We build strength machines for commercial gyms, and our range lacks a seated leg extension machine with its own weight stack. The user sits, hooks both shins behind a padded roller and straightens the knees against the load.

1. Volume: 300 machines a year.
2. Floor space at rest: at most 1250 mm long by 1150 mm wide. Height: at most 1750 mm.
3. Complete mass: at most 250 kg. It is delivered in sections that pass an 800 mm door and put together with hand tools.
4. Load: from 6 kg or less up to at least 70 kg, in steps of no more than 3 kg, changed from the seat without tools.
5. Movement: the knee goes from at least 110 degrees of bend to straight. At the full stack the torque about the knee stays between 150 and 250 N m, with its peak in mid-movement at least 15% above either end.
6. Users: 1.55 to 1.95 m tall, up to 150 kg. The backrest moves at least 125 mm, in steps of 30 mm or less. It takes a push of 700 N, and each hand grip a pull of 400 N.
7. Whatever the stack hangs from holds at least six times its greatest static load.
8. A full stack let go at the top must not break the machine.
9. People passing behind must not be able to put a hand into the moving weights.
10. Duty: about a million strokes a year, indoors at 15 to 35 °C, with sweat and daily disinfectant.
11. It stands free on rubber flooring and accepts M12 floor anchors.

We saw, laser-cut, bend, machine, weld, coat and upholster in house. Our usual suppliers cover castings, forgings, extrusions, mouldings, sheet plastics, springs, cables, bearings and standard parts.

The designer's answer:

**Where the knee and the weights go**

The knee has to lie on the axis of the moving arm, so I fix that axis first and set everything else from it. It stands 707 mm above the floor. The seat slopes down 20 degrees to the rear, and the backrest slides along it to bring each user's knee to the axis. Moving the axis would mean moving the shaft, the cam and the cable with it.

For the weights I consider a tower behind the backrest or one at the user's right. Behind, the user can't reach the selector pin while seated. At the right, I turn the tower 30 degrees from fore-and-aft, so that the plates face the user's hand. Their front is then about 420 mm from the seat's centreline.

**Eighty kilos in small steps**

Steps of 3 kg by the pin alone need plates only about 11 mm thick at a size of 365 x 100, and a 12 mm pin hole doesn't fit in that. So I use eleven plates of 6.8 kg, 25 mm thick, under a short top plate that makes 5 kg with its stem. Two increments of 2.1 kg park above on the same rods, and the user lowers them onto the top plate. They divide each 6.8 kg step into 2.1, 2.1 and 2.6 kg.

A moving pulley would halve the stack's travel and the tower's room for it, but would need twice the weight. At the required 70 kg that means 140 kg of plates on 134 to 149 kg of machine, which is over the limit. The cable therefore runs one to one, under a low pulley, up the tower, over two top pulleys and down to the stem. The pulleys have a pitch diameter of 80 mm for a 5 mm cable.

The tower's height adds up from this. The plates end at 473 mm and the cable's adjuster at 552. A lift of 572 brings the adjuster to 1124, clear of the lower parked increment at 1230. The rod bridge, the pulleys and the top tube take it to 1558.

**The cam**

A round drum gives a constant torque, and the brief wants a peak. I use an arc of 250 mm radius with its centre 50 mm off the shaft. It takes in 3.77 mm of cable a degree at the start, 4.87 at 75 degrees and 3.87 at the end, which are levers of 216, 279 and 222 mm. With 80 kg x 9.81 = 785 N in the cable, the torque is 169, 219 and 174 N m. With both increments on, the peak is about 230 N m, so I size the arm for 250.

The swing follows from the leg. At rest the roller hangs straight below the axis at 344 mm. Its radius of 69 and about 45 for half a shin put the shin 19 degrees behind vertical. The thigh lies at 20 degrees, so the knee is straight after about 130 degrees.

**An arm on one side only**

A second arm at the left would relieve the roller's axle, but it would close the side where the user steps in. I keep one arm, between an outer and an inner post, with the roller overhung. The shaft turns in two flanged ball bearing units of size 205, 420 mm apart. The roller can come as close as 271 mm to the shaft's axis, so at full stack it takes up to 219 / 0.271 = 808 N. This acts 746 mm from the outer bearing, and the inner one sees 808 x 746 / 420 = 1.4 kN. The shaft is S355, 40 mm thick between the journals. A shaft of 25 mm throughout would twist 6.6 times as much between arm and cam.

The roller's axle is the critical piece. At 250 N m the roller carries 250 / 0.344 = 727 N, 360 mm from the nearest link. That gives 172 MPa in a 25 mm axle of 42CrMo4, and 218 MPa with the roller at its closest, 271 mm from the axis. I pin the axle near its unloaded end, because a weld would sit where the bending is highest. The far end sags 7 to 9 mm. A 30 mm axle would halve that, but adds over 1 kg to what the lightest setting has to move, so I accept the sag.

The roller sits on a carrier that swings 30 degrees on the arm's end. This lets its distance from the knee run from 344 down to 271 mm, with nothing for the user to set. A counterweight of nearly 12 kg, 202 mm beyond the axis, gives 23 N m against the weight of arm and roller. The lightest load makes only 11 N m at the start, so an unbalanced arm would swamp it.

A rubber sleeve of 80 mm on a 40 mm peg through the inner post stops the arm at rest and the counterweight at the top. A bumper on the outer post shares the blow at rest.

**Backrest and seat**

The back support is a 75 mm square sleeve on the 50 mm square beam, with seven pin settings 25 mm apart. A user who leans on the upper pad tilts the sleeve, and plain liners alone could jam. Two wheels 214 mm apart take the tilt. A 60 N gas spring draws the support up the slope, which balances up to 18 kg there. Both handles enter one 32 mm sleeve that passes through the beam, so their bending doesn't rest on a single 3 mm wall.

**Making it**

At 300 a year, sawn, drilled and bent tube with laser-cut plate suits the frame better than castings that need patterns. The frame is S235 tube with 3 mm walls, welded in jigs and powder-coated. Bolts across the frame tubes run in welded crush tubes, so that tightening doesn't squash the walls. The welded forks for pulleys and wheels are 0.5 mm wider than what goes in, for the coating and the pull of the weld. Weight plates are sawn from flat bar and thinly painted. The pad boards are routed plywood under foam and vinyl. Bearings, bushes, pulleys, plungers, the gas spring and the cable with its ends are bought.

**Putting it together**

1. Bolt the pivot frame, the brace and the seat frame together.
2. Put the arm's shaft into the outer bearing, bring the inner post on and bolt it down.
3. Fit the carrier, then the collar, the roller and its cap.
4. Fit the beam with the back support, the gas spring and the pads.
5. Thread the cable, with its ends on, through the tower, fit the low and the front top pulley, and bolt the tower on. Stand the rods in it with buffers, plates and increments, and fix the rod bridge and the parking bracket.
6. Fit the last pulley, join the cable to cam and stem and tension it, then fit the header cover and the rear shroud.

**Check against the brief**

The model doesn't have two of the changes below yet: it still has the stiffer rubber stops (8), and it lacks the front guard (9).

1. 300 a year: met; no process here needs more.
2. Size: met, at 1094 x 1033 x 1558 mm at rest.
3. Mass: to be weighed. I estimate 214 to 229 kg, but a front guard (9) of 3 mm sheet adds about 12, which makes up to 241 kg. Door: met; the tower is the widest section, at about 700 mm. Hand tools: met; on site, parts are only slid or screwed together.
4. Load: met, 5 to 80 kg by the pin, with a largest step of 2.6 kg. Reach from the seat is to be tested: the lowest pin hole is only 186 mm above the floor, so the user has to lean for the heaviest loads.
5. Movement: met by calculation, with 130 degrees. Torque: not fully shown. The stack alone gives 169 to 219 N m, with the peak 26% above the higher end, and both increments bring it to 230. The weight of cam, arm and counterweight and the friction also count, and have to be worked out against the brief's limits before release.
6. Backrest travel: met, 150 mm in steps of 25. The fit for short and tall users is to be tested. The push of 700 N gives about 37 MPa in the back post at the top of the pad, and 400 N at the end of a grip about 110 MPa in the handle, both below the 235 MPa at which S235 yields. A 150 kg user on the front post gives 15 MPa in the seat rail. The whole seat, with its share through the front bar and the inner post, still needs a load test.
7. Six times the load: the cable breaks at 9 kN against 826 N with both increments, a factor of 10.9. The stem has 55 MPa at six times the load, at its cross holes. The end fittings and the pulleys are to be pull-tested.
8. Dropped stack: not met yet, still to be tested, and the tightest point. I estimate the foot of the outer leg at 87% of its plastic moment and the inner bearing at 1.7 times its static rating. The machine should bear this as an accident, not as a habit. In a gym it becomes one, so before release both rubber stops at rest must give twice as far: the same energy then brings the bearing down to 0.85 of its rating and the leg to 44%. Where the thicker rubber goes, what room it leaves the calves and how it still catches the counterweight at the top have to be worked out.
9. Guarding: not met yet. The rear has a steel shroud and no gap over 14 mm, but the front stays open for the pin, and a hand from behind can reach round the rear upright to the plates. Before release a fixed front guard must cover them. Its slots must be too narrow for a hand, with the pin's knob and the latch handles outside; the reach through them is to be tested. The handles end 4 mm behind the plates' front, so longer latches, and their way down the slots with the increments, have to be worked out.
10. Duty: to be tested, above all the cable and the bushes. The axle has its 218 MPa at the edge of the link, where it can fret, so its fatigue life has yet to be calculated. Alcohol in a disinfectant can craze acrylic, so the rear shroud is 3 mm coated sheet steel, like the header cover, though this weighs 9 kg more.
11. Floor: met, with rubber under every foot and 13 mm anchor holes. If a 150 kg user hangs on the left handle, 170 mm outside the feet, that makes 250 N m; the stack alone, 538 mm inside them, holds 420 N m against it.

design.py (build123d, millimetres) builds the pieces and their assembly, and ends with product, the parts list, where each made piece names the folder of its shop programs. Part 1 of 3:

FILE: design.py
"""Seated leg extension machine with an 80 kg weight stack."""
import math
from collections import defaultdict

from build123d import *


def sin(angle):
    return math.sin(math.radians(angle))


def cos(angle):
    return math.cos(math.radians(angle))


def tan(angle):
    return math.tan(math.radians(angle))


# Tube, plate and holes
THIN, DEEP, WIDE = 50, 75, 100  # the frame's tubes are 50 x 50, 75 x 50 and 100 x 50
WALL, CORNER = 3, 6
FLANGE, CHEEK, PLUG = 8, 4, 4
M6, M8, M10, M12, M14 = 6.6, 9, 11, 13, 15  # clearance holes
CRUSH_WALL = 2.5  # every bolt across a tube runs in a welded crush tube
M8_TUBE, M10_TUBE, M14_TUBE = [d + 2 * CRUSH_WALL + 0.25 for d in (M8, M10, M14)]  # their holes
RIVET_HOLE, RIVET_HEAD, CLINCH_HOLE = 9, 1.5, 8.7  # M6 rivet nuts in tubes and clinch nuts in sheet
TIGHT = 0.08
PLAY = 0.5  # a welded fork is so much wider than what goes in, for the powder and the weld's pull; its bolt draws it in
PITCH = {5: 0.8, 6: 1, 8: 1.25, 10: 1.5, 12: 1.75}

# Floor frame
FOOT, FOOT_H, SOLE, LIP, ANCHOR_X = (150, 80), 15, 7, 4, 52
RAIL_Z, RAIL_TOP = FOOT_H + DEEP / 2, FOOT_H + DEEP
RAIL_X, SEAT_RAIL_Y = -635, (99, 930)
BRACE_Y, BRACE_FLANGE, BRACE_BOLT = 272, 180, 72
BRACE_TOP = RAIL_Z + THIN / 2
BRACE_ENDS = (RAIL_X + THIN / 2 + FLANGE, -THIN / 2 - FLANGE)

# Pivot posts
PIVOT_Y, PIVOT_Z = 52, 707
OUTER_LEAN, OUTER_KNEE, OUTER_TOP = 8.5, 560, 772
OUTER_X = RAIL_X - (OUTER_KNEE - RAIL_TOP) * tan(OUTER_LEAN)
INNER_X, INNER_LEAN, INNER_R, INNER_TOP = -285, 44, 250, 68
INNER_KNEE = PIVOT_Z - (BRACE_Y - PIVOT_Y) / tan(INNER_LEAN)
INNER_FLANGE, INNER_BOLTS = (136, 90), (106, 50)
BEARING_LEAN, BEARING_H = 20, 35.8
UNIT_E, UNIT_G = 99, 14  # bolt spacing and flange of a size 205 bearing unit
BUMPER, BUMPER_Z, BUMPER_SCREWS, BUMPER_SEAT = (36, 110, 25), 556, 68, 12

# Arm and cam
ARM_X, ARM_LEAN, ARM_TOP, ARM_LENGTH, ARM_TAIL, SWING = -398, 24, 152, 334, 36, 130
SHAFT, JOURNAL = 40, 24.98  # h7 in the bearing units
SHAFT_STEPS = (-770, -650, INNER_X - THIN / 2 - BEARING_H, INNER_X - THIN / 2 - 3)
BALANCE, BALANCE_EDGE = (75, 100, 200), 5
CAM_CENTRE, CAM_R, CAM_TOP, CAM_FRONT, CAM_FRONT_LEAN, CAM_ROUNDS = (48, 15), 250, 54, 48, 25, (50, 60, 100)
CAM_CHEEK, CAM_CORE, GROOVE = 3, 10, 14
PEG, PEG_LENGTH = 25, 105
CAM_PEG = (-DEEP / 2 - BUMPER[2] - PEG / 2, -155)
STOP_PEG, STOP_BUFFER = 40, 80  # one rubber sleeve catches the falling arm and, past the straight knee, the counterweight
STOP_REACH = (DEEP + STOP_BUFFER - (BALANCE[2] + STOP_BUFFER) * cos(SWING)) / 2 / sin(SWING)  # so far up the arm it meets both
CABLE, EYE, CAM_RATIO = 5, 9, 4.4  # the ratio is mm of cable a degree

# Roller and its carrier
LINK, LINK_DROP, LINK_RISE, LINK_GAP, HUB, HUB_LENGTH, PIN = 141, 16, 30, 60, 40, 56, 19.96
STOP_BAR, STOP_BAR_UP, WEB = 16, 35, 4
AXLE, AXLE_GROUND, AXLE_SLEEVE = 25, 24.95, 35
ROLLER_SEAT = 24.6  # the axle under the roller, whose bushes close in the core's raw bore
AXLE_PIN, AXLE_PIN_AT = 6, 22  # the axle is not welded: it lies in the reamed links, and is pinned near its unloaded end
ROLLER, ROLLER_HALF, ROLLER_EDGE, ROLLER_SEAM, ROLLER_CORE = 138, 242, 10, 14, 32
DISC, DISC_T, DISC_HUB, CAP, CAP_T, END_CAP, END_CAP_T = 100, 6, 18, 45, 10, 60, 6
SINK, CAP_THREAD = 18, 18  # for ISO 10642 M8 x 20
AXLE_X = (ARM_X - LINK_GAP / 2 - FLANGE, ROLLER_HALF + 2)
AXLE_STEP = -AXLE_X[1] - AXLE_X[0]  # from the link end to the roller's seat
BUSH, HUB_BUSH, ROLLER_BUSH, BUSH_FLANGE = (20, 23, 16.5, 30), (20, 23, 21.5, 30), (25, 28, 21.5, 35), 1.5  # bore, seat, length and flange of stock bushes

# Seat: s runs down the beam, h stands square to it
SEAT_AT, SLOPE = (175, 546), 20
BAR_S, SEAT_FRONT = 45, -22  # bar and pad leave 68 for the calves behind the resting roller
BAR_END, BAR_H, BAR_BOLT = 182, 8, 48
BEAM_S = (BAR_S + THIN / 2 + FLANGE, 745)
POST_Y = (362, 837)
EAR, EAR_S, EAR_DROP = (60, 90, FLANGE), (215, 690), 25  # the beam lies on the posts and is drawn against one ear on each
SEAT_PLATE, SEAT_PLATE_S, SEAT_SCREW = (280, 80, 8), (120, 300), 110
HANDLE, HANDLE_WALL, HANDLE_S, HANDLE_X, HANDLE_R, HANDLE_LENGTH, HANDLE_H = 25, 2, 150, 245, 50, 185, 3
HANDLE_SLEEVE, HANDLE_SEAT = (32, 200, 24), 60  # both handles are let into one tube that passes through the beam
GRIP, GRIP_LENGTH, RING, RING_W = 32, 130, 35, 10
SLEEVE_S, LINER, SETTINGS, SETTING, BACK_RANGE = (444, 606), 30, 7, 25, (-100, 50)
PULL_PIN_S, BOSS, BOSS_LENGTH, BOSS_HOLE, INDEX_HOLE = 560, 32, 23, 22, 13.5
LINER_SCREW, LINER_BORE = 3.2, 51  # clearance for ST2.9 and for the coated beam
WHEEL, WHEEL_OUT, WHEEL_LUG = 40, 26, (38, 17, 28)  # a wheel beyond each end of the sleeve takes the tilt of a leaning user
BACK_S, BACK_KNEE, BACK_BEND, BACK_R, BACK_LENGTH = 478, 285, 12, 150, 300
SPRING_S, SPRING_H, SPRING_TUBE, SPRING_EYE, SPRING_LUG, SPACER, SPACER_LENGTH = (100, 550), -85, 25, 10, 5, 35, 10  # a gas spring draws the back up the slope
WINDOW = (70, 30)  # the gas spring passes through the front post

# Pads: front width, rear width, length
PAD_T, BOARD, VINYL, WRAP, PAD_CORNER, PAD_EDGE, TEE_HOLE = 55, 15, 1, 18, 30, 20, 10
SEAT_PAD, LUMBAR_PAD, BACK_PAD = (500, 385, 360), (280, 280, 170), (280, 280, 342)
SEAT_PAD_S, LUMBAR_H, BACK_PAD_UP = SEAT_FRONT + SEAT_PAD[2] / 2, 193, 181
LUMBAR_SCREWS, BACK_SCREWS = [(0, -50), (0, 40)], [(0, -110), (0, 80)]

# Tower: u runs from the front upright to the rear one, v away from the user
TOWER_AT, TOWER_TURN, TOWER_L, HEIGHT, TOWER_R, OVERHANG = (-607, 452), 60, 515, 1558, 175, 4
TOP, SILL_TOP = HEIGHT - THIN, FOOT_H + WIDE  # the sill is 100 x 100
TOWER_FOOT = (493, 15)  # set outward: one hole takes the anchor, the other vents the tube
TOWER_PAD = 12  # two such plates join the rail to the tower
TOWER_FLANGE = [(-55, FOOT_H), (77, FOOT_H), (77, 55), (55, 77), (55, 135), (-55, 135)]
TOWER_BOLTS = [(-41, 35), (62, 35), (-41, 114), (38, 114)]  # the low pair carries the stack's weight and the cable's pull
HEADER_Z, HEADER_V, SHEET = 1372, -46, 3
STACK_U, STACK_V = TOWER_L / 2, -18
ROD, ROD_GAP, ROD_TOP, ROD_SEAT, ROD_THREAD = 19.8, 150, HEADER_Z + FLANGE, 20.25, 15
ROD_PLATE, LUG = (406, 72, 6), 38
PLATE, TOP_PLATE, PLATE_EDGE, PLATES, PINNED = (365, 100, 25), 222, 2, 12, 6  # eleven plates of 6.8 kg and the short top plate
BUFFER, BUFFER_T, BUFFER_PLATE = 60, 50, (230, WIDE - CORNER, FLANGE)  # the plate leads a blow into the sill's side walls
RECESS = (BUSH[3] + 2, BUSH_FLANGE + 0.5)  # sinks a bush's flange
STACK_Z = SILL_TOP + BUFFER_PLATE[2] + BUFFER_T
STACK_TOP = STACK_Z + PLATES * PLATE[2]
STEM, STEM_UP, STEM_TIP, STEM_CLEAR, STEM_THREAD = 20, 40, 5, 24, 39
TAKE_UP, JAM_NUT, ADJUSTER_HEAD = 25, 6, 8  # the hollow screw can go so much further into the stem
TETHER_RING = (30, 2, STEM - 0.5)  # it stretches over the stem
PIN_HOLE = 12
INCREMENT, INCREMENT_LEG, INCREMENT_Z, COLLAR = (200, 32, 40), (50, 33), (1248, 1321), 8
LATCH_U, LATCH_TRAVEL, LATCH_HOLE, LATCH_HANDLE = (35, 23), 8, 9.5, (20, -10, 42)  # the pins are staggered, so that the upper passes the lower hole
PARK_V, PARK_U, PARK_FLANGE, PARK_SCREWS = STACK_V + INCREMENT[2] / 2 + 2, (5, 44, 85), 30, (15, 70)
PARK_KNEE, PARK_LEAD = INCREMENT_Z[0] - 15, (18, 25)  # length and angle of the lip that leads a rising latch in
PULLEY, PULLEY_W, PITCH_R, RACE = 90, 20, 40, 26
PULLEY_GAP = RACE + PLAY
PULLEY_U, PULLEY_Z, LOW_PULLEY_Z, KEEPER, KEEPER_D = -30, 1444, 480, 57, 18
SLOT, SLOT_Z, CABLE_HOLE = (92, 26), PULLEY_Z + 4, 22  # the top pulley reaches into a slot
LOW_CHEEK = (-53, -60, 50)  # front, bottom and top from the pulley's bolt; the top keeps 25 from the cam
SHROUD_V, SHROUD_T, SHROUD_GAP, SHROUD_TOP = 46, SHEET, 8, 1358
CLIP_W, CLIP_HOLES, CLIP_Z = 20, (27, 24), (180, 740, 1340)
COVER_CLIPS = (1440, 300, 400)  # on the upright, under the top tube and on the rod plate

# Places
TOWER = Location(TOWER_AT, TOWER_TURN)
STACK = TOWER * Pos(STACK_U, STACK_V)
SEAT = Location((0, *SEAT_AT), (-SLOPE, 0, 0))
ARM = Location((0, PIVOT_Y, PIVOT_Z), (ARM_LEAN, 0, 0))
CARRIER = ARM * Location((0, 0, -ARM_LENGTH), (LINK_DROP - ARM_LEAN, 0, 0))
ROLL = CARRIER * Pos(0, -LINK)
INNER = Location((INNER_X, PIVOT_Y, PIVOT_Z), (INNER_LEAN, 0, 0))
FRONT_BAR = SEAT * Pos(0, BAR_S, BAR_H)
TOP_STOP = ARM * Rot(-SWING, 0, 0) * Pos(ARM_X - THIN / 2, (BALANCE[2] + STOP_BUFFER) / 2, STOP_REACH)
UPPER_BACK = Location((0, BACK_S, BACK_KNEE), (-BACK_BEND, 0, 0))  # in SEAT
SIDE, FRONT = Plane.YZ.location, Plane.XZ.location
TO_X, TO_LEFT, TO_Y, TO_FRONT, DOWN = Rot(0, 90, 0), Rot(0, -90, 0), Rot(-90, 0, 0), Rot(90, 0, 0), Rot(180, 0, 0)
CAM_X, DROP_Y, _ = (TOWER * Pos(PULLEY_U - PITCH_R, STACK_V)).position
CAM = Pos(CAM_X, PIVOT_Y, PIVOT_Z) * SIDE
LOW_PULLEY = Pos(CAM_X, DROP_Y - PITCH_R, LOW_PULLEY_Z) * SIDE
TOP_PULLEYS = [TOWER * Pos(u, STACK_V, PULLEY_Z) * FRONT for u in (PULLEY_U, STACK_U - PITCH_R)]
CAM_EDGE = Rot(0, 0, -CAM_FRONT_LEAN) * Pos(-CAM_FRONT, 0)  # the cam's straight front edge
ANCHOR = CAM_EDGE * Pos(GROOVE, -50)
TOP_KEEPER, STACK_KEEPER, LOW_KEEPER = [Rot(0, 0, turn) * Pos(KEEPER, 0) for turn in (143, 45, -20)]
BEARING_HOLES = [Rot(BEARING_LEAN, 0, 0) * Pos(0, 0, way * UNIT_E / 2) for way in (1, -1)]
BUMPER_HOLES = [Pos(OUTER_X, PIVOT_Y - DEEP / 2, BUMPER_Z + way * BUMPER_SCREWS / 2) * TO_FRONT for way in (1, -1)]
STOP_BAR_AT = Rot(0, 0, ARM_LEAN - LINK_DROP) * Pos((DEEP + STOP_BAR) / 2, STOP_BAR_UP)
DISC_SCREW, RING_SCREW = Pos(0, CAP / 2, (DISC_T + DISC_HUB) / 2) * TO_Y, Pos(0, RING / 2, RING_W / 2) * TO_Y
RODS = (-ROD_GAP / 2, ROD_GAP / 2)
SEAT_SCREWS = [(x, s - SEAT_PAD_S) for s in SEAT_PLATE_S for x in (-SEAT_SCREW, SEAT_SCREW)]
LOW, HIGH = (Align.CENTER, Align.CENTER, Align.MIN), (Align.CENTER, Align.CENTER, Align.MAX)


def face_y(u, x):
    """Where the tower's plane u crosses the line x."""
    return TOWER_AT[1] + (u - (x - TOWER_AT[0]) * cos(TOWER_TURN)) / sin(TOWER_TURN)


def beam_z(y, h):
    """The height over y of the seat's plane h."""
    return SEAT_AT[1] - (y - SEAT_AT[0]) * tan(SLOPE) + h / cos(SLOPE)


def holes(d, places, depth=None):
    with Locations(*places):
        Hole(d / 2, depth)


def tapped(d, places, depth):
    """A blind thread, with its core hole three pitches deeper."""
    holes(d, places, depth)
    holes(d - PITCH[d], places, depth + 3 * PITCH[d])


def section(w, h):
    with BuildSketch() as ring:
        RectangleRounded(w, h, CORNER)
        RectangleRounded(w - 2 * WALL, h - 2 * WALL, CORNER - WALL, mode=Mode.SUBTRACT)
    return ring.sketch


def tube(w, h, z0, z1, start=0, end=0):
    """Rectangular tube along z, with its ends mitred about y."""
    with BuildPart() as bar:
        with BuildSketch(Plane.XY.offset(z0 - w)):
            add(section(w, h))
        extrude(amount=z1 - z0 + 2 * w)
        split(bisect_by=Plane((0, 0, z0), z_dir=(-sin(start), 0, cos(start))), keep=Keep.TOP)
        split(bisect_by=Plane((0, 0, z1), z_dir=(-sin(end), 0, cos(end))), keep=Keep.BOTTOM)
    return bar.part


def bent(profile, z0, knee, angle, radius, leg):
    """A section that runs up z, turns toward -x at the knee and goes on for leg."""
    with BuildPart() as bar:
        with BuildLine(Plane.XZ):
            FilletPolyline((0, z0), (0, knee), (-leg * sin(angle), knee + leg * cos(angle)), radius=radius)
        with BuildSketch(Plane.XY.offset(z0)):
            add(profile)
        sweep()
    return bar.part


def plate(w, h, t, radius, d=0, places=()):
    with BuildPart() as flat:
        with BuildSketch():
            RectangleRounded(w, h, radius)
        extrude(amount=t)
        if places:
            holes(d, places)
    return flat.part


def round_bar(d, length, bore=0, edge=0):
    with BuildPart() as bar:
        Cylinder(d / 2, length, align=LOW)
        if edge:
            chamfer(bar.edges().filter_by(GeomType.CIRCLE), edge)
        if bore:
            Hole(bore / 2)
    return bar.part


def make_crush_tube(bore=M10):
    return round_bar(bore + 2 * CRUSH_WALL, THIN, bore)


def make_small_crush_tube():
    return make_crush_tube(M8)


def make_large_crush_tube():
    return make_crush_tube(M14)


# ---- Floor frame
def make_foot():
    return plate(FOOT[0] - 2 * LIP, FOOT[1] - 2 * LIP, FOOT_H - SOLE, 8, M12, [(-ANCHOR_X, 0), (ANCHOR_X, 0)])


def make_shoe():
    with BuildPart() as shoe:
        add(plate(*FOOT, FOOT_H - 1, 8 + LIP, M12, [(-ANCHOR_X, 0), (ANCHOR_X, 0)]))
        fillet(shoe.faces().sort_by(Axis.Z)[-1].outer_wire().edges(), 2)
        with Locations((0, 0, SOLE)):
            add(plate(FOOT[0] - 2 * LIP - 0.4, FOOT[1] - 2 * LIP - 0.4, FOOT_H, 8), mode=Mode.SUBTRACT)  # it stretches over the foot
    return shoe.part


def rail(y0, y1, mitre=0):
    with BuildPart() as bar:
        add(tube(THIN, DEEP, y0, y1, end=mitre))
        holes(M10_TUBE, [Pos(0, 0, BRACE_Y + way * BRACE_BOLT) * TO_X for way in (-1, 1)])
    return bar.part


def make_pivot_rail():
    return rail(PLUG, face_y(-2 * TOWER_PAD, RAIL_X), TOWER_TURN - 90)


def make_seat_rail():
    return rail(*SEAT_RAIL_Y)


def make_rail_flange(d=M10):
    with BuildPart() as flange:
        with BuildSketch() as outline:
            Polygon(*TOWER_FLANGE, align=None)
            fillet(outline.vertices(), 6)
        extrude(amount=TOWER_PAD)
        holes(d, TOWER_BOLTS)
    return flange.part


def make_brace():
    with BuildPart() as brace:
        add(tube(THIN, WIDE, *BRACE_ENDS))
        with Locations(Pos(0, 0, INNER_X) * TO_X):
            with GridLocations(*INNER_BOLTS, 2, 2):
                Hole(M10_TUBE / 2)
    return brace.part


def make_brace_flange():
    return plate(BRACE_FLANGE, DEEP - 5, FLANGE, 6, M10, [(-BRACE_BOLT, 0), (BRACE_BOLT, 0)])


# ---- Pivot posts
OUTER_LEG = Location((RAIL_X, PIVOT_Y, RAIL_TOP), (0, -OUTER_LEAN, 0))


def make_outer_leg():
    with BuildPart() as leg:
        add(tube(THIN, DEEP, 0, (OUTER_KNEE - RAIL_TOP) / cos(OUTER_LEAN), -OUTER_LEAN, -OUTER_LEAN / 2))
        holes(RIVET_HOLE, [OUTER_LEG.inverse() * BUMPER_HOLES[1]], 5)
    return leg.part


def make_outer_post():
    with BuildPart() as post:
        add(tube(THIN, DEEP, OUTER_KNEE - PIVOT_Z, OUTER_TOP - PIVOT_Z, OUTER_LEAN / 2))
        holes(SHAFT, [TO_X])
        holes(M14_TUBE, [place * TO_X for place in BEARING_HOLES])
        holes(RIVET_HOLE, [Pos(-OUTER_X, -PIVOT_Y, -PIVOT_Z) * BUMPER_HOLES[0]], 5)
    return post.part


def make_bumper():
    with BuildPart() as bumper:
        add(plate(*BUMPER, 6))
        fillet(bumper.edges().group_by(Axis.Z)[-1], 3)
        with Locations((0, 0, BUMPER[2])):
            with GridLocations(0, BUMPER_SCREWS, 1, 2):
                CounterBoreHole(M6 / 2, 7, BUMPER[2] - BUMPER_SEAT)
        holes(14, GridLocations(0, BUMPER_SCREWS, 1, 2).locations, RIVET_HEAD)
    return bumper.part


INNER_POST = Location((INNER_X, BRACE_Y, 0), 90)
INNER_PATH = (BRACE_TOP + FLANGE, INNER_KNEE, INNER_LEAN, INNER_R, (BRACE_Y - PIVOT_Y) / sin(INNER_LEAN) + INNER_TOP)


def make_inner_post():
    with BuildPart() as post:
        add(bent(section(DEEP, THIN), *INNER_PATH))
        holes(M14_TUBE, [INNER_POST.inverse() * Pos(INNER_X, PIVOT_Y, PIVOT_Z) * place * TO_X for place in BEARING_HOLES])
        holes(STOP_PEG + 0.25, [INNER_POST.inverse() * TOP_STOP * TO_X])
    return post.part


def make_post_flange():
    return plate(*INNER_FLANGE, FLANGE, 10, M10, GridLocations(*INNER_BOLTS, 2, 2).locations)


def make_front_bar():
    with BuildPart() as bar:
        add(tube(THIN, THIN, INNER_X + THIN / 2, BAR_END))
        holes(M10_TUBE, [Pos(0, 0, way * BAR_BOLT) * TO_Y for way in (-1, 1)])
    return bar.part


def make_peg():
    return round_bar(PEG, PEG_LENGTH)


def make_stop_peg():
    """It passes through the inner post, and is welded to both walls."""
    return round_bar(STOP_PEG, INNER_X + THIN / 2 - TOP_STOP.position.X)


def make_stop_buffer():
    return round_bar(STOP_BUFFER, THIN, STOP_PEG - 2)  # it stretches over the peg, and is as wide as the arm, so that the links pass it


# ---- Arm
def make_shaft():
    outer, left, right, inner = SHAFT_STEPS
    with BuildPart() as shaft:
        for d, x0, x1 in ((JOURNAL, outer, inner), (SHAFT, left, right)):
            with Locations((0, 0, x0)):
                add(round_bar(d, x1 - x0, edge=1))
    return shaft.part


def make_arm():
    with BuildPart() as arm:
        add(tube(THIN, DEEP, -ARM_LENGTH - ARM_TAIL, ARM_TOP))
        holes(SHAFT + 0.25, [TO_X, Pos(0, 0, -ARM_LENGTH) * TO_X])
    return arm.part


def make_counterweight():
    with BuildPart() as block:
        add(plate(*BALANCE, CORNER))
        fillet(block.edges().group_by(Axis.Z)[0] + block.edges().group_by(Axis.Z)[-1], BALANCE_EDGE)
    return block.part


def make_hub():
    return round_bar(HUB, HUB_LENGTH, HUB_BUSH[1], 0.5)

def cam_layer(inset, t):
    """The cam: an arc off the shaft's centre, so that the load rises as the knee opens and eases near the end."""
    with BuildPart() as layer:
        with BuildSketch() as outline:
            with Locations(CAM_CENTRE):
                Circle(CAM_R - inset)
            with Locations((0, CAM_TOP - inset)):
                Rectangle(4 * CAM_R, CAM_R, align=(Align.CENTER, Align.MIN), mode=Mode.SUBTRACT)
            with Locations(CAM_EDGE * Pos(inset, 0)):
                Rectangle(CAM_R, 4 * CAM_R, align=(Align.MAX, Align.CENTER), mode=Mode.SUBTRACT)
            for corner, radius in zip(outline.vertices().sort_by(Axis.X), CAM_ROUNDS):
                fillet(outline.vertices().sort_by_distance(corner)[0], radius - inset)
        extrude(amount=t)
        holes(SHAFT + 0.4, [(0, 0)])
        holes(PEG + 0.4, [CAM_PEG])
    return layer.part


def make_cam_cheek():
    with BuildPart() as cheek:
        add(cam_layer(0, CAM_CHEEK))
        holes(M10, [ANCHOR])
    return cheek.part


def make_cam_core():
    with BuildPart() as core:
        add(cam_layer(GROOVE, CAM_CORE))
        with BuildSketch():
            with Locations(ANCHOR * Pos(-4, -17)):  # room for the cable's eye
                SlotOverall(70, 30, rotation=90)
        extrude(amount=CAM_CORE, mode=Mode.SUBTRACT)
    return core.part

# ---- Carrier and roller
def make_link():
    with BuildPart() as link:
        with BuildSketch():
            for place, radius in (((0, 0), 28), ((-LINK, 0), 22), (STOP_BAR_AT, 17)):
                with Locations(place):
                    Circle(radius)
            make_hull()
        extrude(amount=FLANGE)
        holes(HUB_BUSH[0], [(0, 0)])
        holes(AXLE, [(-LINK, 0)])
        holes(STOP_BAR + 0.3, [STOP_BAR_AT])
    return link.part


WEB_TILT = ARM_LEAN - LINK_DROP + LINK_RISE
WEB_ENDS = ((DEEP + WEB * sin(WEB_TILT)) / 2 / cos(WEB_TILT), LINK - AXLE_SLEEVE / 2)  # its rear edge stops the rising roller


def make_web():
    return plate(LINK_GAP, WEB_ENDS[1] - WEB_ENDS[0], WEB, 1)


def make_stop_bar():
    return round_bar(STOP_BAR, LINK_GAP + 2 * FLANGE)


def make_axle_sleeve():
    with BuildPart() as sleeve:
        add(round_bar(AXLE_SLEEVE, LINK_GAP, AXLE + 1))
        holes(AXLE_PIN, [Pos(0, 0, AXLE_PIN_AT - FLANGE) * TO_Y])
    return sleeve.part


def make_axle():
    with BuildPart() as axle:
        add(round_bar(ROLLER_SEAT, AXLE_X[1] - AXLE_X[0], edge=1))
        Cylinder(AXLE_GROUND / 2, AXLE_STEP, align=LOW)
        chamfer(axle.edges().group_by(Axis.Z)[0], 1)
        holes(AXLE_PIN, [Pos(0, 0, AXLE_PIN_AT) * TO_X])
        tapped(8, [(0, 0, AXLE_X[1] - AXLE_X[0])], CAP_THREAD)
    return axle.part


def make_pivot_pin():
    with BuildPart() as pin:
        add(round_bar(PIN, LINK_GAP + 2 * FLANGE, edge=1))
        tapped(8, [(0, 0, 0), (0, 0, LINK_GAP + 2 * FLANGE)], CAP_THREAD)
    return pin.part


def cap(d, t):
    with BuildPart() as disc:
        Cylinder(d / 2, t, align=LOW)
        chamfer(disc.edges().group_by(Axis.Z)[-1], 3)
        with Locations((0, 0, t)):
            CounterSinkHole(M8 / 2, SINK / 2, counter_sink_angle=90)
    return disc.part


def make_pivot_cap():
    return cap(CAP, CAP_T)


def make_roller_cap():
    return cap(END_CAP, END_CAP_T)


def make_roller_disc():
    with BuildPart() as disc:
        Cylinder(DISC / 2, DISC_T, align=LOW)
        chamfer(disc.edges().group_by(Axis.Z)[-1], 3)
        Cylinder(CAP / 2, DISC_HUB, align=LOW)
        chamfer(disc.edges().group_by(Axis.Z)[-1], 1)
        Hole(AXLE / 2)
        holes(6, [DISC_SCREW], CAP / 2)
    return disc.part


def make_roller_core():
    return round_bar(ROLLER_CORE, 2 * ROLLER_HALF, ROLLER_BUSH[1])


def drum(inset):
    with BuildPart() as body:
        Cylinder(ROLLER / 2 - inset, 2 * (ROLLER_HALF - inset))
        fillet(body.edges().filter_by(GeomType.CIRCLE), ROLLER_EDGE - inset)
    return body.part


def make_roller_foam():
    with BuildPart() as foam:
        add(drum(VINYL))
        Hole(ROLLER_CORE / 2)
    return foam.part


def make_roller_sleeve():
    return round_bar(ROLLER, 2 * (ROLLER_HALF - ROLLER_SEAM), ROLLER - 2 * VINYL)


def make_roller_end():
    with BuildPart() as end:
        add(drum(0))
        add(drum(VINYL), mode=Mode.SUBTRACT)
        split(bisect_by=Plane.XY.offset(ROLLER_HALF - ROLLER_SEAM))
        holes(ROLLER_CORE + 2, [(0, 0, ROLLER_HALF)])
    return end.part


# ---- Seat frame
def seat_post(y):
    return tube(DEEP, THIN, RAIL_TOP, beam_z(y, -THIN / 2), end=-SLOPE)


WINDOW_Z = beam_z(POST_Y[0], SPRING_H)


def make_front_post():
    with BuildPart() as post:
        add(seat_post(POST_Y[0]))
        with BuildSketch(Plane.YZ):
            with Locations((0, WINDOW_Z)):
                SlotOverall(*WINDOW, rotation=90)
        extrude(amount=DEEP, both=True, mode=Mode.SUBTRACT)
    return post.part


def make_rear_post():
    return seat_post(POST_Y[1])


def make_ear():
    return plate(*EAR, 6, M10, [(0, EAR_DROP)])


def make_beam():
    with BuildPart() as beam:
        add(tube(THIN, THIN, *BEAM_S))
        holes(M10_TUBE, [Pos(0, 0, s) * TO_X for s in EAR_S])
        holes(HANDLE_SLEEVE[0] + 0.25, [Pos(0, -HANDLE_H, HANDLE_S) * TO_X])
        holes(INDEX_HOLE, [Pos(THIN / 2, 0, PULL_PIN_S + BACK_RANGE[0] + k * SETTING) * TO_X for k in range(SETTINGS)], 5)
    return beam.part


def make_beam_flange():
    return plate(2 * BAR_BOLT + 34, THIN + 6, FLANGE, 6, M10, [(-BAR_BOLT, BAR_H), (BAR_BOLT, BAR_H)])


def make_seat_plate():
    return plate(*SEAT_PLATE, 10, M8, [(-SEAT_SCREW, 0), (SEAT_SCREW, 0)])


def spring_lug(under):
    with BuildPart() as lug:
        with BuildSketch():
            Circle(18)
            Rectangle(36, -SPRING_H - under, align=(Align.CENTER, Align.MIN))
        extrude(amount=SPRING_LUG)
        Hole(M10 / 2)
    return lug.part


def make_beam_lug():
    return spring_lug(THIN / 2)


def make_sleeve_lug():
    return spring_lug(DEEP / 2)


def make_spacer():
    return round_bar(SPACER, SPACER_LENGTH, M10, 1)


def make_handle_sleeve():
    with BuildPart() as sleeve:
        add(round_bar(*HANDLE_SLEEVE))
        holes(HANDLE + 0.25, [DOWN, Pos(0, 0, HANDLE_SLEEVE[1])], HANDLE_SEAT)
    return sleeve.part


HANDLE_PATH = (HANDLE_SLEEVE[1] / 2 - HANDLE_SEAT, HANDLE_X, 90, HANDLE_R, HANDLE_LENGTH)


def make_handle():
    with BuildSketch() as ring:
        Circle(HANDLE / 2)
        Circle(HANDLE / 2 - HANDLE_WALL, mode=Mode.SUBTRACT)
    return bent(ring.sketch, *HANDLE_PATH)


def make_grip_ring():
    with BuildPart() as ring:
        add(round_bar(RING, RING_W, HANDLE + 0.5, 1))
        holes(5, [RING_SCREW], RING / 2)
    return ring.part


# ---- Back support
LINER_S = (SLEEVE_S[0] + LINER / 2, SLEEVE_S[1] - LINER / 2)


def make_sleeve():
    with BuildPart() as sleeve:
        add(tube(DEEP, DEEP, *SLEEVE_S))
        holes(BOSS_HOLE, [Pos(DEEP / 2, 0, PULL_PIN_S) * TO_X], 5)
        holes(LINER_SCREW, [Pos(0, 0, s) * TO_X for s in LINER_S])
    return sleeve.part


def make_wheel_lug():
    along, down, width = WHEEL_LUG
    with BuildPart() as lug:
        with BuildSketch():
            SlotCenterPoint((-along / 2, -down / 2), (0, 0), width)
        extrude(amount=CHEEK)
        Hole(M10 / 2)
    return lug.part


def make_boss():
    return round_bar(BOSS, BOSS_LENGTH, 20, 1)


BACK_POST = Location((0, BACK_S, 0), -90)  # in SEAT
BACK_PATH = (DEEP / 2, BACK_KNEE, BACK_BEND, BACK_R, BACK_LENGTH)
LUMBAR_AT = Pos(0, BACK_S - THIN / 2, LUMBAR_H) * TO_FRONT
BACK_PAD_AT = UPPER_BACK * Pos(0, -THIN / 2, BACK_PAD_UP) * TO_FRONT
BACK_HOLES = [pad * Pos(x, y) for pad, screws in ((LUMBAR_AT, LUMBAR_SCREWS), (BACK_PAD_AT, BACK_SCREWS)) for x, y in screws]


def make_back_post():
    with BuildPart() as post:
        add(bent(section(THIN, DEEP), *BACK_PATH))
        holes(M8_TUBE, [BACK_POST.inverse() * place for place in BACK_HOLES], THIN + 1)
    return post.part


# ---- Pads
def pad_body(size, inset, z0, z1, edge=0):
    front, rear, length = size
    with BuildPart() as body:
        with BuildSketch(Plane.XY.offset(z0)) as outline:
            Polygon((-front / 2, -length / 2), (front / 2, -length / 2), (rear / 2, length / 2), (-rear / 2, length / 2), align=None)
            fillet(outline.vertices(), PAD_CORNER)
            if inset:
                offset(amount=-inset)
        extrude(amount=z1 - z0)
        if edge:
            fillet(body.edges().group_by(Axis.Z)[-1], edge - inset)
    return body.part


def board(size, screws):
    with BuildPart() as ply:
        add(pad_body(size, VINYL, VINYL, BOARD))
        add(pad_body(size, WRAP + 1, 0, VINYL))  # the cover is stapled in the rebate round this
        holes(TEE_HOLE, screws)
    return ply.part


def cushion(size, screws):
    with BuildPart() as foam:
        add(pad_body(size, VINYL, BOARD, PAD_T - VINYL, PAD_EDGE))
        holes(24, [(x, y, BOARD) for x, y in screws], 5)  # room for the tee nuts and the screws' tips
    return foam.part


def cover(size):
    with BuildPart() as skin:
        add(pad_body(size, 0, 0, PAD_T, PAD_EDGE))
        fillet(skin.edges().group_by(Axis.Z)[0], VINYL)
        add(pad_body(size, VINYL, VINYL, PAD_T - VINYL, PAD_EDGE), mode=Mode.SUBTRACT)
        add(pad_body(size, WRAP, 0, VINYL), mode=Mode.SUBTRACT)
    return skin.part


def make_seat_board():
    return board(SEAT_PAD, SEAT_SCREWS)


def make_seat_foam():
    return cushion(SEAT_PAD, SEAT_SCREWS)


def make_seat_cover():
    return cover(SEAT_PAD)


def make_lumbar_board():
    return board(LUMBAR_PAD, LUMBAR_SCREWS)


def make_lumbar_foam():
    return cushion(LUMBAR_PAD, LUMBAR_SCREWS)


def make_lumbar_cover():
    return cover(LUMBAR_PAD)


def make_back_board():
    return board(BACK_PAD, BACK_SCREWS)


def make_back_foam():
    return cushion(BACK_PAD, BACK_SCREWS)


def make_back_cover():
    return cover(BACK_PAD)


# ---- Tower
CLIP_V = SHROUD_V - CLIP_HOLES[0]


def make_upright():
    with BuildPart() as upright:
        add(tube(THIN, WIDE, FOOT_H + PLUG, TOP))
        with BuildSketch(Plane.YZ):
            with Locations((STACK_V, SLOT_Z)):
                SlotOverall(*SLOT, rotation=90)
        extrude(amount=-THIN, mode=Mode.SUBTRACT)
        holes(CABLE_HOLE, [Pos(THIN / 2, STACK_V, PULLEY_Z + PITCH_R) * TO_X], 5)
        holes(RIVET_HOLE, [Pos(THIN / 2, CLIP_V, z) * TO_X for z in (*CLIP_Z, COVER_CLIPS[0])], 5)
    return upright.part


HOOP_PATH = (FOOT_H, HEIGHT - THIN / 2, 90, TOWER_R, TOWER_L - THIN / 2 + OVERHANG)


def make_hoop():
    with BuildPart() as hoop:
        add(bent(section(THIN, WIDE), *HOOP_PATH))
        holes(RIVET_HOLE, [Pos(-THIN / 2, CLIP_V, z) * TO_X for z in CLIP_Z] + [(COVER_CLIPS[1] - TOWER_L + THIN / 2, CLIP_V, TOP)], 5)
    return hoop.part


def make_sill():
    with BuildPart() as sill:
        add(tube(WIDE, WIDE, THIN, TOWER_L - THIN))
        holes(ROD_SEAT, [Pos(-WIDE / 2, STACK_V, STACK_U + u) * TO_X for u in RODS], 5)
    return sill.part


def make_buffer_plate():
    return plate(*BUFFER_PLATE, 6, BUSH[1], [(u, STACK_V + CORNER / 2) for u in RODS])


def make_tower_pad():
    return make_rail_flange(10)


def header(gap):
    """The opening under the tower's top, less a gap."""
    with BuildSketch() as outline:
        with Locations((THIN + gap, TOP - gap)):
            Rectangle(TOWER_L - 2 * (THIN + gap), 2 * TOWER_R, align=(Align.MIN, Align.MAX))
        fillet(outline.vertices().group_by(Axis.Y)[-1].sort_by(Axis.X)[-1], TOWER_R - THIN / 2 - gap)
        with Locations((0, HEADER_Z)):
            Rectangle(TOWER_L, 2 * TOWER_R, align=(Align.MIN, Align.MAX), mode=Mode.SUBTRACT)
    return outline.sketch


def make_header():
    with BuildPart() as sheet:
        extrude(header(0), SHEET)
    return sheet.part


# A clip's z stands on the face that carries it, and its y points away from the user
ROD_PLATE_TOP = ROD_TOP + ROD_PLATE[2]
SHROUD_CLIPS = [Pos(u, SHROUD_V, z) * turn for u, turn in ((THIN + RIVET_HEAD, TO_X), (TOWER_L - THIN - RIVET_HEAD, TO_LEFT)) for z in CLIP_Z]
HEADER_CLIPS = [Pos(THIN + RIVET_HEAD, SHROUD_V, COVER_CLIPS[0]) * TO_X, Pos(COVER_CLIPS[1], SHROUD_V, TOP - RIVET_HEAD) * Rot(0, 180, 0),
                Pos(COVER_CLIPS[2], SHROUD_V, ROD_PLATE_TOP)]
CLIP_TIP = Pos(0, 0, CLIP_HOLES[1])


def make_header_cover():
    with BuildPart() as sheet:
        extrude(header(2), SHEET)
        holes(M6 + 1, [((clip * CLIP_TIP).position.X, (clip * CLIP_TIP).position.Z) for clip in HEADER_CLIPS])
    return sheet.part


def make_shroud():
    with BuildPart() as sheet:
        with Locations((STACK_U, (SILL_TOP + SHROUD_GAP + SHROUD_TOP) / 2)):
            add(plate(TOWER_L - 2 * (THIN + SHROUD_GAP), SHROUD_TOP - SILL_TOP - SHROUD_GAP, SHROUD_T, 5))
        holes(8, [((clip * CLIP_TIP).position.X, (clip * CLIP_TIP).position.Z) for clip in SHROUD_CLIPS])
    return sheet.part


def angle(base, leg, width, lip=0, turn=0):
    """Sheet bent square: the base runs along -y and the leg up z from the outer corner. A lip turns on toward -y."""
    outer, inner = [(0, 0), (0, leg)], [(-SHEET, SHEET), (-SHEET, leg - SHEET * tan(turn / 2))]
    if lip:
        outer.append((-lip * sin(turn), leg + lip * cos(turn)))
        inner.append((outer[-1][0] - SHEET * cos(turn), outer[-1][1] - SHEET * sin(turn)))
    with BuildPart() as bracket:
        with BuildSketch(Plane.YZ) as profile:
            Polygon(*outer, *reversed(inner), (-base, SHEET), (-base, 0), align=None)
            for corners, radius in ((outer, 2 * SHEET), (inner, SHEET)):
                fillet([profile.vertices().sort_by_distance(corner)[0] for corner in corners[:-1]], radius)
        extrude(amount=width / 2, both=True)
    return bracket.part


def make_clip():
    with BuildPart() as clip:
        add(angle(CLIP_HOLES[0] + CLIP_W / 2, CLIP_HOLES[1] + CLIP_W / 2, CLIP_W))
        fillet(clip.edges().filter_by(Axis.Z).group_by(Axis.Y)[0] + clip.edges().filter_by(Axis.Y).group_by(Axis.Z)[-1], CLIP_W / 2 - 1)
        holes(M6, [(0, -CLIP_HOLES[0])])
        holes(CLINCH_HOLE, [CLIP_TIP * TO_Y])
    return clip.part


def make_top_cheek():
    with BuildPart() as cheek:
        with BuildSketch() as outline:
            Polygon((-PULLEY_U, -70), (-PULLEY_U, 63), (-60, 48), (-79, -62), align=None)
            fillet(outline.vertices().sort_by(Axis.X)[:2], 16)
        extrude(amount=CHEEK)
        holes(M10, [(0, 0), TOP_KEEPER])
    return cheek.part


def hanger(t, d):
    with BuildPart() as strap:
        with BuildSketch():
            with Locations((0, 0), STACK_KEEPER):
                Circle(20)
            with Locations((-20, TOP - PULLEY_Z)):
                Rectangle(STACK_KEEPER.position.X + 40, 1, align=(Align.MIN, Align.MAX))
            make_hull()
        extrude(amount=t)
        holes(d, [(0, 0), STACK_KEEPER])
    return strap.part


def make_hanger():
    return hanger(CHEEK, M10)


def make_tapped_hanger():
    return hanger(10, 10)


def low_cheek(x):
    front, bottom, top = LOW_CHEEK
    rear = face_y(0, CAM_X + x) - DROP_Y + PITCH_R
    with BuildPart() as cheek:
        with BuildSketch() as outline:
            Polygon((front, bottom), (rear, bottom), (rear, top), (front, top), align=None)
            fillet(outline.vertices().sort_by_distance((front, top))[0], 50)
            fillet(outline.vertices().sort_by_distance((front, bottom))[0], 3)
        extrude(amount=CHEEK)
        holes(M10, [(0, 0), LOW_KEEPER])
    return cheek.part


def make_inner_cheek():
    return low_cheek(PULLEY_GAP / 2 + CHEEK)


def make_outer_cheek():
    return low_cheek(-PULLEY_GAP / 2)


def make_keeper():
    return round_bar(KEEPER_D, RACE, M10, 0.5)


LUG_LENGTH = LUG - (TOWER_R - THIN / 2) + math.sqrt((TOWER_R - THIN / 2) ** 2 - (ROD_TOP - HEIGHT + THIN / 2 + TOWER_R) ** 2)


def make_lug():
    return plate(LUG_LENGTH, ROD_PLATE[1], FLANGE, 1, 8, [(0, 0)])


LUG_U = (THIN + LUG_LENGTH / 2, TOWER_L - THIN - LUG + LUG_LENGTH / 2)
PARK_HOLES = [(STACK_U + u, PARK_V + PARK_FLANGE - 11) for u in PARK_SCREWS]


def make_rod_plate():
    with BuildPart() as bridge:
        with Locations((STACK_U, 0)):
            add(plate(*ROD_PLATE, 5))
        holes(M8, [(STACK_U + u, STACK_V) for u in RODS] + [(u, 0) for u in LUG_U] + PARK_HOLES)
        holes(STEM_CLEAR, [(STACK_U, STACK_V)])
        holes(6, [(COVER_CLIPS[2], CLIP_V)])
    return bridge.part


PARKING = TOWER * Pos(STACK_U, PARK_V, ROD_TOP) * DOWN

def make_parking_plate():
    left, tongue, right = PARK_U
    with BuildPart() as hook:
        with Locations(((left + right) / 2, 0)):
            add(angle(PARK_FLANGE, ROD_TOP - PARK_KNEE, right - left, *PARK_LEAD))
        with Locations((tongue, 0, 50)):
            Box(right, 2 * PARK_FLANGE, ROD_TOP, align=(Align.MIN, Align.CENTER, Align.MIN), mode=Mode.SUBTRACT)
        fillet(hook.faces().sort_by(Axis.Z)[-1].edges().sort_by(SortBy.LENGTH)[:2], 6)
        holes(M8, [(u - STACK_U, PARK_V - v) for u, v in PARK_HOLES])
        holes(LATCH_HOLE, [Pos(u, 0, ROD_TOP - z) * TO_Y for u, z in zip(LATCH_U, INCREMENT_Z)])
    return hook.part


# ---- Weight stack
ROD_FOOT = SILL_TOP - 30  # the rods hang from the rod plate, and the sill only locates them
ROD_LENGTH = ROD_TOP - ROD_FOOT


def make_guide_rod():
    with BuildPart() as rod:
        add(round_bar(ROD, ROD_LENGTH))
        tapped(8, [(0, 0, ROD_LENGTH)], ROD_THREAD)
    return rod.part


def make_buffer():
    return round_bar(BUFFER, BUFFER_T, BUSH[0])


def slab(length, centre, cross):
    with BuildPart() as weight:
        with BuildSketch(Plane.YZ):
            with Locations((0, PLATE[2] / 2)):
                RectangleRounded(*PLATE[1:], PLATE_EDGE)
        extrude(amount=length / 2, both=True)
        holes(centre, [(0, 0)])
        holes(BUSH[1], [(u, 0) for u in RODS])
        holes(cross, [Pos(0, 0, PLATE[2] / 2) * TO_Y])
    return weight.part


def make_weight_plate():
    with BuildPart() as weight:
        add(slab(PLATE[0], STEM_CLEAR, PIN_HOLE))
        holes(RECESS[0], [(u, 0, PLATE[2]) for u in RODS], RECESS[1])
    return weight.part


def make_top_plate():
    return slab(TOP_PLATE, STEM + 0.25, 10)


STEM_LENGTH = STEM_TIP + STACK_TOP - STACK_Z + STEM_UP

def make_stem():
    with BuildPart() as stem:
        Cylinder(STEM / 2, STEM_LENGTH, align=LOW)
        chamfer(stem.edges().group_by(Axis.Z)[0], STEM_TIP)
        chamfer(stem.edges().group_by(Axis.Z)[-1], 1)
        levels = [Pos(0, 0, STEM_TIP + (k + 0.5) * PLATE[2]) * TO_Y for k in range(PLATES)]
        holes(PIN_HOLE, levels[:-1])
        holes(10, levels[-1:])
        tapped(12, [(0, 0, STEM_LENGTH)], STEM_THREAD)
    return stem.part


def increment(latch):
    """An L, so that the two nest: the leg gives the long guide on one rod."""
    length, high, t = INCREMENT
    with BuildPart() as weight:
        with BuildSketch() as outline:
            Rectangle(length, high)
            with Locations((RODS[1], high / 2)):
                Rectangle(*INCREMENT_LEG, align=(Align.CENTER, Align.MIN))
            fillet(outline.vertices(), 3)
        extrude(amount=t / 2, both=True)
        holes(BUSH[1], [Pos(u, 0) * TO_Y for u in RODS])
        holes(STEM_CLEAR, [TO_Y])
        holes(16, [(latch, 0)])
    return weight.part


def make_lower_increment():
    return increment(LATCH_U[0])


def make_upper_increment():
    return increment(-LATCH_U[1])


# ---- Bought parts
def hexagon(flats, height):
    with BuildPart() as head:
        with BuildSketch():
            RegularPolygon(flats / 2, 6, major_radius=False)
        extrude(amount=height)
    return head.part


def screw(kind, d, length):
    with BuildPart() as bolt:
        Cylinder(d / 2, length, align=HIGH)
        if kind == "ISO4017":
            add(hexagon(*{8: (13, 5.3), 10: (16, 6.4), 14: (21, 8.8)}[d]))
        elif kind != "ISO4026":
            with BuildSketch(Plane.XZ):
                with BuildLine():
                    if kind == "ISO7380":
                        dome = RadiusArc((0.35 * d, 0.55 * d), (0.875 * d, 0.08 * d), 0.9 * d)
                        Polyline(dome @ 1, (0.875 * d, 0), (0, 0), (0, 0.55 * d), dome @ 0)
                    else:
                        Polyline((0, 0), (1.12 * d, 0), (0, -1.12 * d), close=True)
                make_face()
            revolve(axis=Axis.Z)
        if kind != "ISO4017":
            with BuildSketch(bolt.faces().sort_by(Axis.Z)[-1]):
                RegularPolygon(0.3 * d, 6)
            extrude(amount=-0.33 * d, mode=Mode.SUBTRACT)
    return bolt.part


WASHERS = {6: (12, 1.6, 6.4), 8: (16, 1.6, 8.4), 10: (20, 2, 10.5), 14: (28, 2.5, 15)}  # ISO 7089
NUTS = {8: (13, 6.8, 9.2), 10: (16, 8.4, 11.4), 14: (21, 12.8, 17)}  # ISO 10511


def nut(d, flats, height, top=0):
    with BuildPart() as body:
        add(hexagon(flats, height))
        if top:
            Cylinder(0.45 * flats, top, align=LOW)
        Hole(d / 2)
    return body.part


def bush(bore, seat, length, flange, high=BUSH_FLANGE):
    with BuildPart() as sleeve:
        Cylinder((seat + TIGHT) / 2, length - BUSH_FLANGE, align=HIGH)
        Cylinder(flange / 2, high, align=LOW)
        Hole(bore / 2)
    return sleeve.part


def plug(w, h, oval=False, through=0, depth=8, high=PLUG, inset=0):
    with BuildPart() as cap:
        add(plate(w - 2 * inset, h - 2 * inset, high, CORNER))
        fillet(cap.edges().group_by(Axis.Z)[-1], 3)
        with BuildSketch():
            RectangleRounded(w - 2 * WALL + TIGHT, h - 2 * WALL + TIGHT, CORNER - WALL + TIGHT / 2)
            if not through:
                RectangleRounded(w - 4 * WALL, h - 4 * WALL, 1, mode=Mode.SUBTRACT)
        extrude(amount=-depth)
        if oval:
            with BuildSketch(Plane.XY.offset(PLUG)):
                Ellipse(w / 3.5, h / 2.7)
            extrude(amount=-1, mode=Mode.SUBTRACT)
        if through:
            with BuildSketch():
                RectangleRounded(through, through, CORNER)
            extrude(amount=depth, both=True, mode=Mode.SUBTRACT)
            holes(2.2, [Pos(0, 0, -depth / 2) * TO_X])
    return cap.part


# Two-bolt flange bearing unit UCFL205; its grub screws come with it, and are listed as screws of their own
UNIT_A, UNIT_W, UNIT_HOLE, UNIT_HUB = 130, 68, 16, 27  # the housing's length, width, bolt hole and height
UNIT_I, UNIT_SEAT, UNIT_BO = 16, 52, 17  # the outer ring's middle, ball seat and width
UNIT_BORE, UNIT_RIM, UNIT_B = 25, 33.7, 34.1  # the inner ring
GRUBS = [Pos(0, 0, BEARING_H - 5) * Rot(0, 0, turn) * TO_X for turn in (-100, 20)]


def make_unit_housing():
    with BuildPart() as housing:
        with BuildSketch():
            Circle(UNIT_W / 2)
            with Locations((-UNIT_E / 2, 0), (UNIT_E / 2, 0)):
                Circle((UNIT_A - UNIT_E) / 2)
            make_hull()
        extrude(amount=UNIT_G)
        fillet(housing.edges().group_by(Axis.Z)[-1], 1.5)
        with Locations((0, 0, UNIT_G)):
            Cone(UNIT_W / 2 - 2, 0.46 * UNIT_W, UNIT_HUB - UNIT_G, align=LOW)
        with Locations(Pos(0, 0, (UNIT_G + UNIT_HUB) / 2 + 1) * Rot(0, 0, -50) * Rot(0, 90, 0)):  # the grease nipple
            Cylinder(3.5, UNIT_W / 2 + 4, align=LOW)
            Cylinder(2.2, UNIT_W / 2 + 8, align=LOW)
        with Locations((0, 0, UNIT_I)):
            Sphere(UNIT_SEAT / 2 + 0.05, mode=Mode.SUBTRACT)  # the insert swivels in this seat
        with Locations((0, 0, UNIT_I / 2)):
            Box(UNIT_SEAT + 0.1, UNIT_BO + 0.6, UNIT_I, mode=Mode.SUBTRACT)  # the insert goes in here, turned on edge
        Cylinder(0.43 * UNIT_W, 0.7 * UNIT_G, mode=Mode.SUBTRACT)  # the back is hollow
        with Locations((-UNIT_E / 2, 0), (UNIT_E / 2, 0)):
            Cylinder(UNIT_HOLE / 2, 3 * UNIT_G, mode=Mode.SUBTRACT)
    return housing.part


def make_unit_outer_ring():
    with BuildPart() as ring:
        Sphere(UNIT_SEAT / 2)
        Cylinder(UNIT_SEAT, UNIT_BO, mode=Mode.INTERSECT)
        Cylinder(UNIT_RIM / 2 + 0.05, UNIT_BO, mode=Mode.SUBTRACT)
        with Locations((0, 0, -UNIT_BO / 2), (0, 0, UNIT_BO / 2)):
            Cylinder(0.2 * UNIT_RIM + 0.3 * UNIT_SEAT, 2.4, mode=Mode.SUBTRACT)  # the seals lie a little deep
    return Pos(0, 0, UNIT_I) * ring.part


def make_unit_inner_ring():
    with BuildPart() as ring:
        with Locations((0, 0, BEARING_H - UNIT_B)):
            add(round_bar(UNIT_RIM, UNIT_B, UNIT_BORE, 0.6))
        holes(6, [grub * Pos(0, 0, UNIT_RIM / 2) for grub in GRUBS], 6)
    return ring.part


def make_pulley():
    with BuildPart() as wheel:
        Cylinder(PULLEY / 2, PULLEY_W)
        with BuildSketch(Plane.XZ):
            with Locations((PITCH_R + 5, 0)):
                SlotOverall(10 + CABLE + 1, CABLE + 1)
            with Locations((26, PULLEY_W / 2), (26, -PULLEY_W / 2)):
                RectangleRounded(16, 12, 2)
        revolve(axis=Axis.Z, mode=Mode.SUBTRACT)
        Hole(8.05)
    return wheel.part


def make_back_wheel():
    return Pos(0, 0, -THIN / 2) * round_bar(WHEEL, THIN, 16.1, 2)


def race(length):
    return Pos(0, 0, -length / 2) * round_bar(16, length, 10.1)


def make_adjuster():
    """A hollow screw that turns on the rope's ball end; rope and ball fill its bore"""
    with BuildPart() as end:
        with Locations((0, 0, JAM_NUT + TAKE_UP)):
            Cylinder(6, JAM_NUT + STEM_THREAD, align=HIGH)
            add(hexagon(17, ADJUSTER_HEAD))
    return end.part


def make_cable_eye():
    with BuildPart() as eye:
        Cylinder(10, EYE)
        with Locations(TO_FRONT):
            Cylinder(3, 12, align=LOW)
            with Locations((0, 0, 12)):
                Cylinder(4, 33, align=LOW)
        Hole(5.25)
    return eye.part


def make_selector_pin():
    with BuildPart() as pin:
        Cylinder(5, PLATE[1] - 5, align=HIGH)
        chamfer(pin.edges().group_by(Axis.Z)[0], 2)
        with BuildSketch(Plane.XZ) as knob:
            Polygon((0, 0), (12, 0), (12, 8), (8, 14), (8, 22), (16, 28), (16, 38), (0, 38), align=None)
            fillet(knob.vertices().filter_by_position(Axis.X, 1, 20).filter_by_position(Axis.Y, 1, 40), 3)
        revolve(axis=Axis.Z)
    return pin.part


def plunger_body(d, thread, flats, high, pin):
    with BuildPart() as body:
        Cylinder(d / 2, thread, align=HIGH)
        add(hexagon(flats, high))
        Hole(pin / 2 + 0.03)
    return body.part


def make_pull_pin():
    with BuildPart() as pin:
        with BuildSketch(Plane.XZ) as profile:
            Polygon((0, -45), (5, -45), (6, -44), (6, 10.3), (10, 10.3), (10, 22), (16.5, 30), (14, 42), (0, 42), align=None)
            fillet(profile.vertices().filter_by_position(Axis.X, 12, 20), 5)
        revolve(axis=Axis.Z)
    return pin.part


LATCH_TOP = 6.3 + LATCH_HANDLE[0] / 2


def make_latch_pin():
    with BuildPart() as pin:
        with Locations((0, 0, LATCH_TOP)):
            Cylinder(4, LATCH_TOP + INCREMENT[2] + LATCH_TRAVEL, align=HIGH)
        chamfer(pin.edges().group_by(Axis.Z)[0], 1)
    return pin.part


def make_latch_handle():
    d, left, right = LATCH_HANDLE
    with BuildPart() as handle:
        with Locations(Pos(left, 0, LATCH_TOP) * TO_X):
            Cylinder(d / 2, right - left, align=LOW)
        fillet(handle.edges().filter_by(GeomType.CIRCLE), 5)
        add(make_latch_pin(), mode=Mode.SUBTRACT)
    return handle.part


def grip(d, length, bore, end):
    with BuildPart() as sleeve:
        Cylinder(d / 2, length + end, align=LOW)
        fillet(sleeve.edges().group_by(Axis.Z)[-1], end)
        fillet(sleeve.edges().group_by(Axis.Z)[0], (d - bore) / 3)
        Hole(bore / 2, length)
    return sleeve.part


def spring_end(d, start, end):
    """Half of the gas spring: an eye about x, and a round body along y."""
    with BuildPart() as half:
        with Locations(TO_X):
            Cylinder(11, SPRING_EYE)
        with Locations(TO_Y):
            Cylinder(4.5, start, align=LOW)
            with Locations((0, 0, start)):
                add(round_bar(d, end - start, edge=1))
        holes(10.1, [TO_X])
        if d == SPRING_TUBE:
            holes(10.2, [Pos(0, end) * TO_Y], end - start - 5)
    return half.part


def headed(head, high, shank, length, bore=0):
    """A tee nut, rivet nut, clinch nut or pan-head screw: the head stands on z = 0."""
    with BuildPart() as body:
        Cylinder(head / 2, high, align=LOW)
        Cylinder(shank / 2, length, align=HIGH)
        if bore:
            Hole(bore / 2)
    return body.part


at = defaultdict(list)  # the places of the fasteners, by name


def up(place, length=1):
    return list(Plane(place).z_dir * length)


def put(copies, way=(0, 0, 1), travel=60):
    return {"put": copies.split(", "), "from": up(way) if isinstance(way, Location) else list(way), "travel": travel}


def fit(name, place, travel=45, aside=None):
    at[name].append(place)
    copy = f"{name}-{len(at[name])}"
    return {"put": [copy], "path": [up(place, travel), up(aside, 100)]} if aside else put(copy, place, travel)


def fasten(head, d, length, places, grip=0, aside=None):
    """Screws on washers, with z out of the work. Through a grip, each takes a second washer and a lock nut."""
    steps, t, room = [], WASHERS[d][1] * (head != "countersunk"), 10 if aside else 45
    for place in places:
        steps += [fit(f"M{d} washer", place, room, aside)] if t else []
        steps += [fit(f"M{d}x{length} {head} screw", place * Pos(0, 0, t), max(length + 1, room), aside)]
        if grip:
            back = place * Pos(0, 0, -grip) * DOWN
            steps += [fit(f"M{d} washer", back, 22, aside), fit(f"M{d} lock nut", back * Pos(0, 0, t), 22, aside)]
    return steps

def names(piece, first, last):
    return [f"{piece}-{k}" for k in range(first, last + 1)]
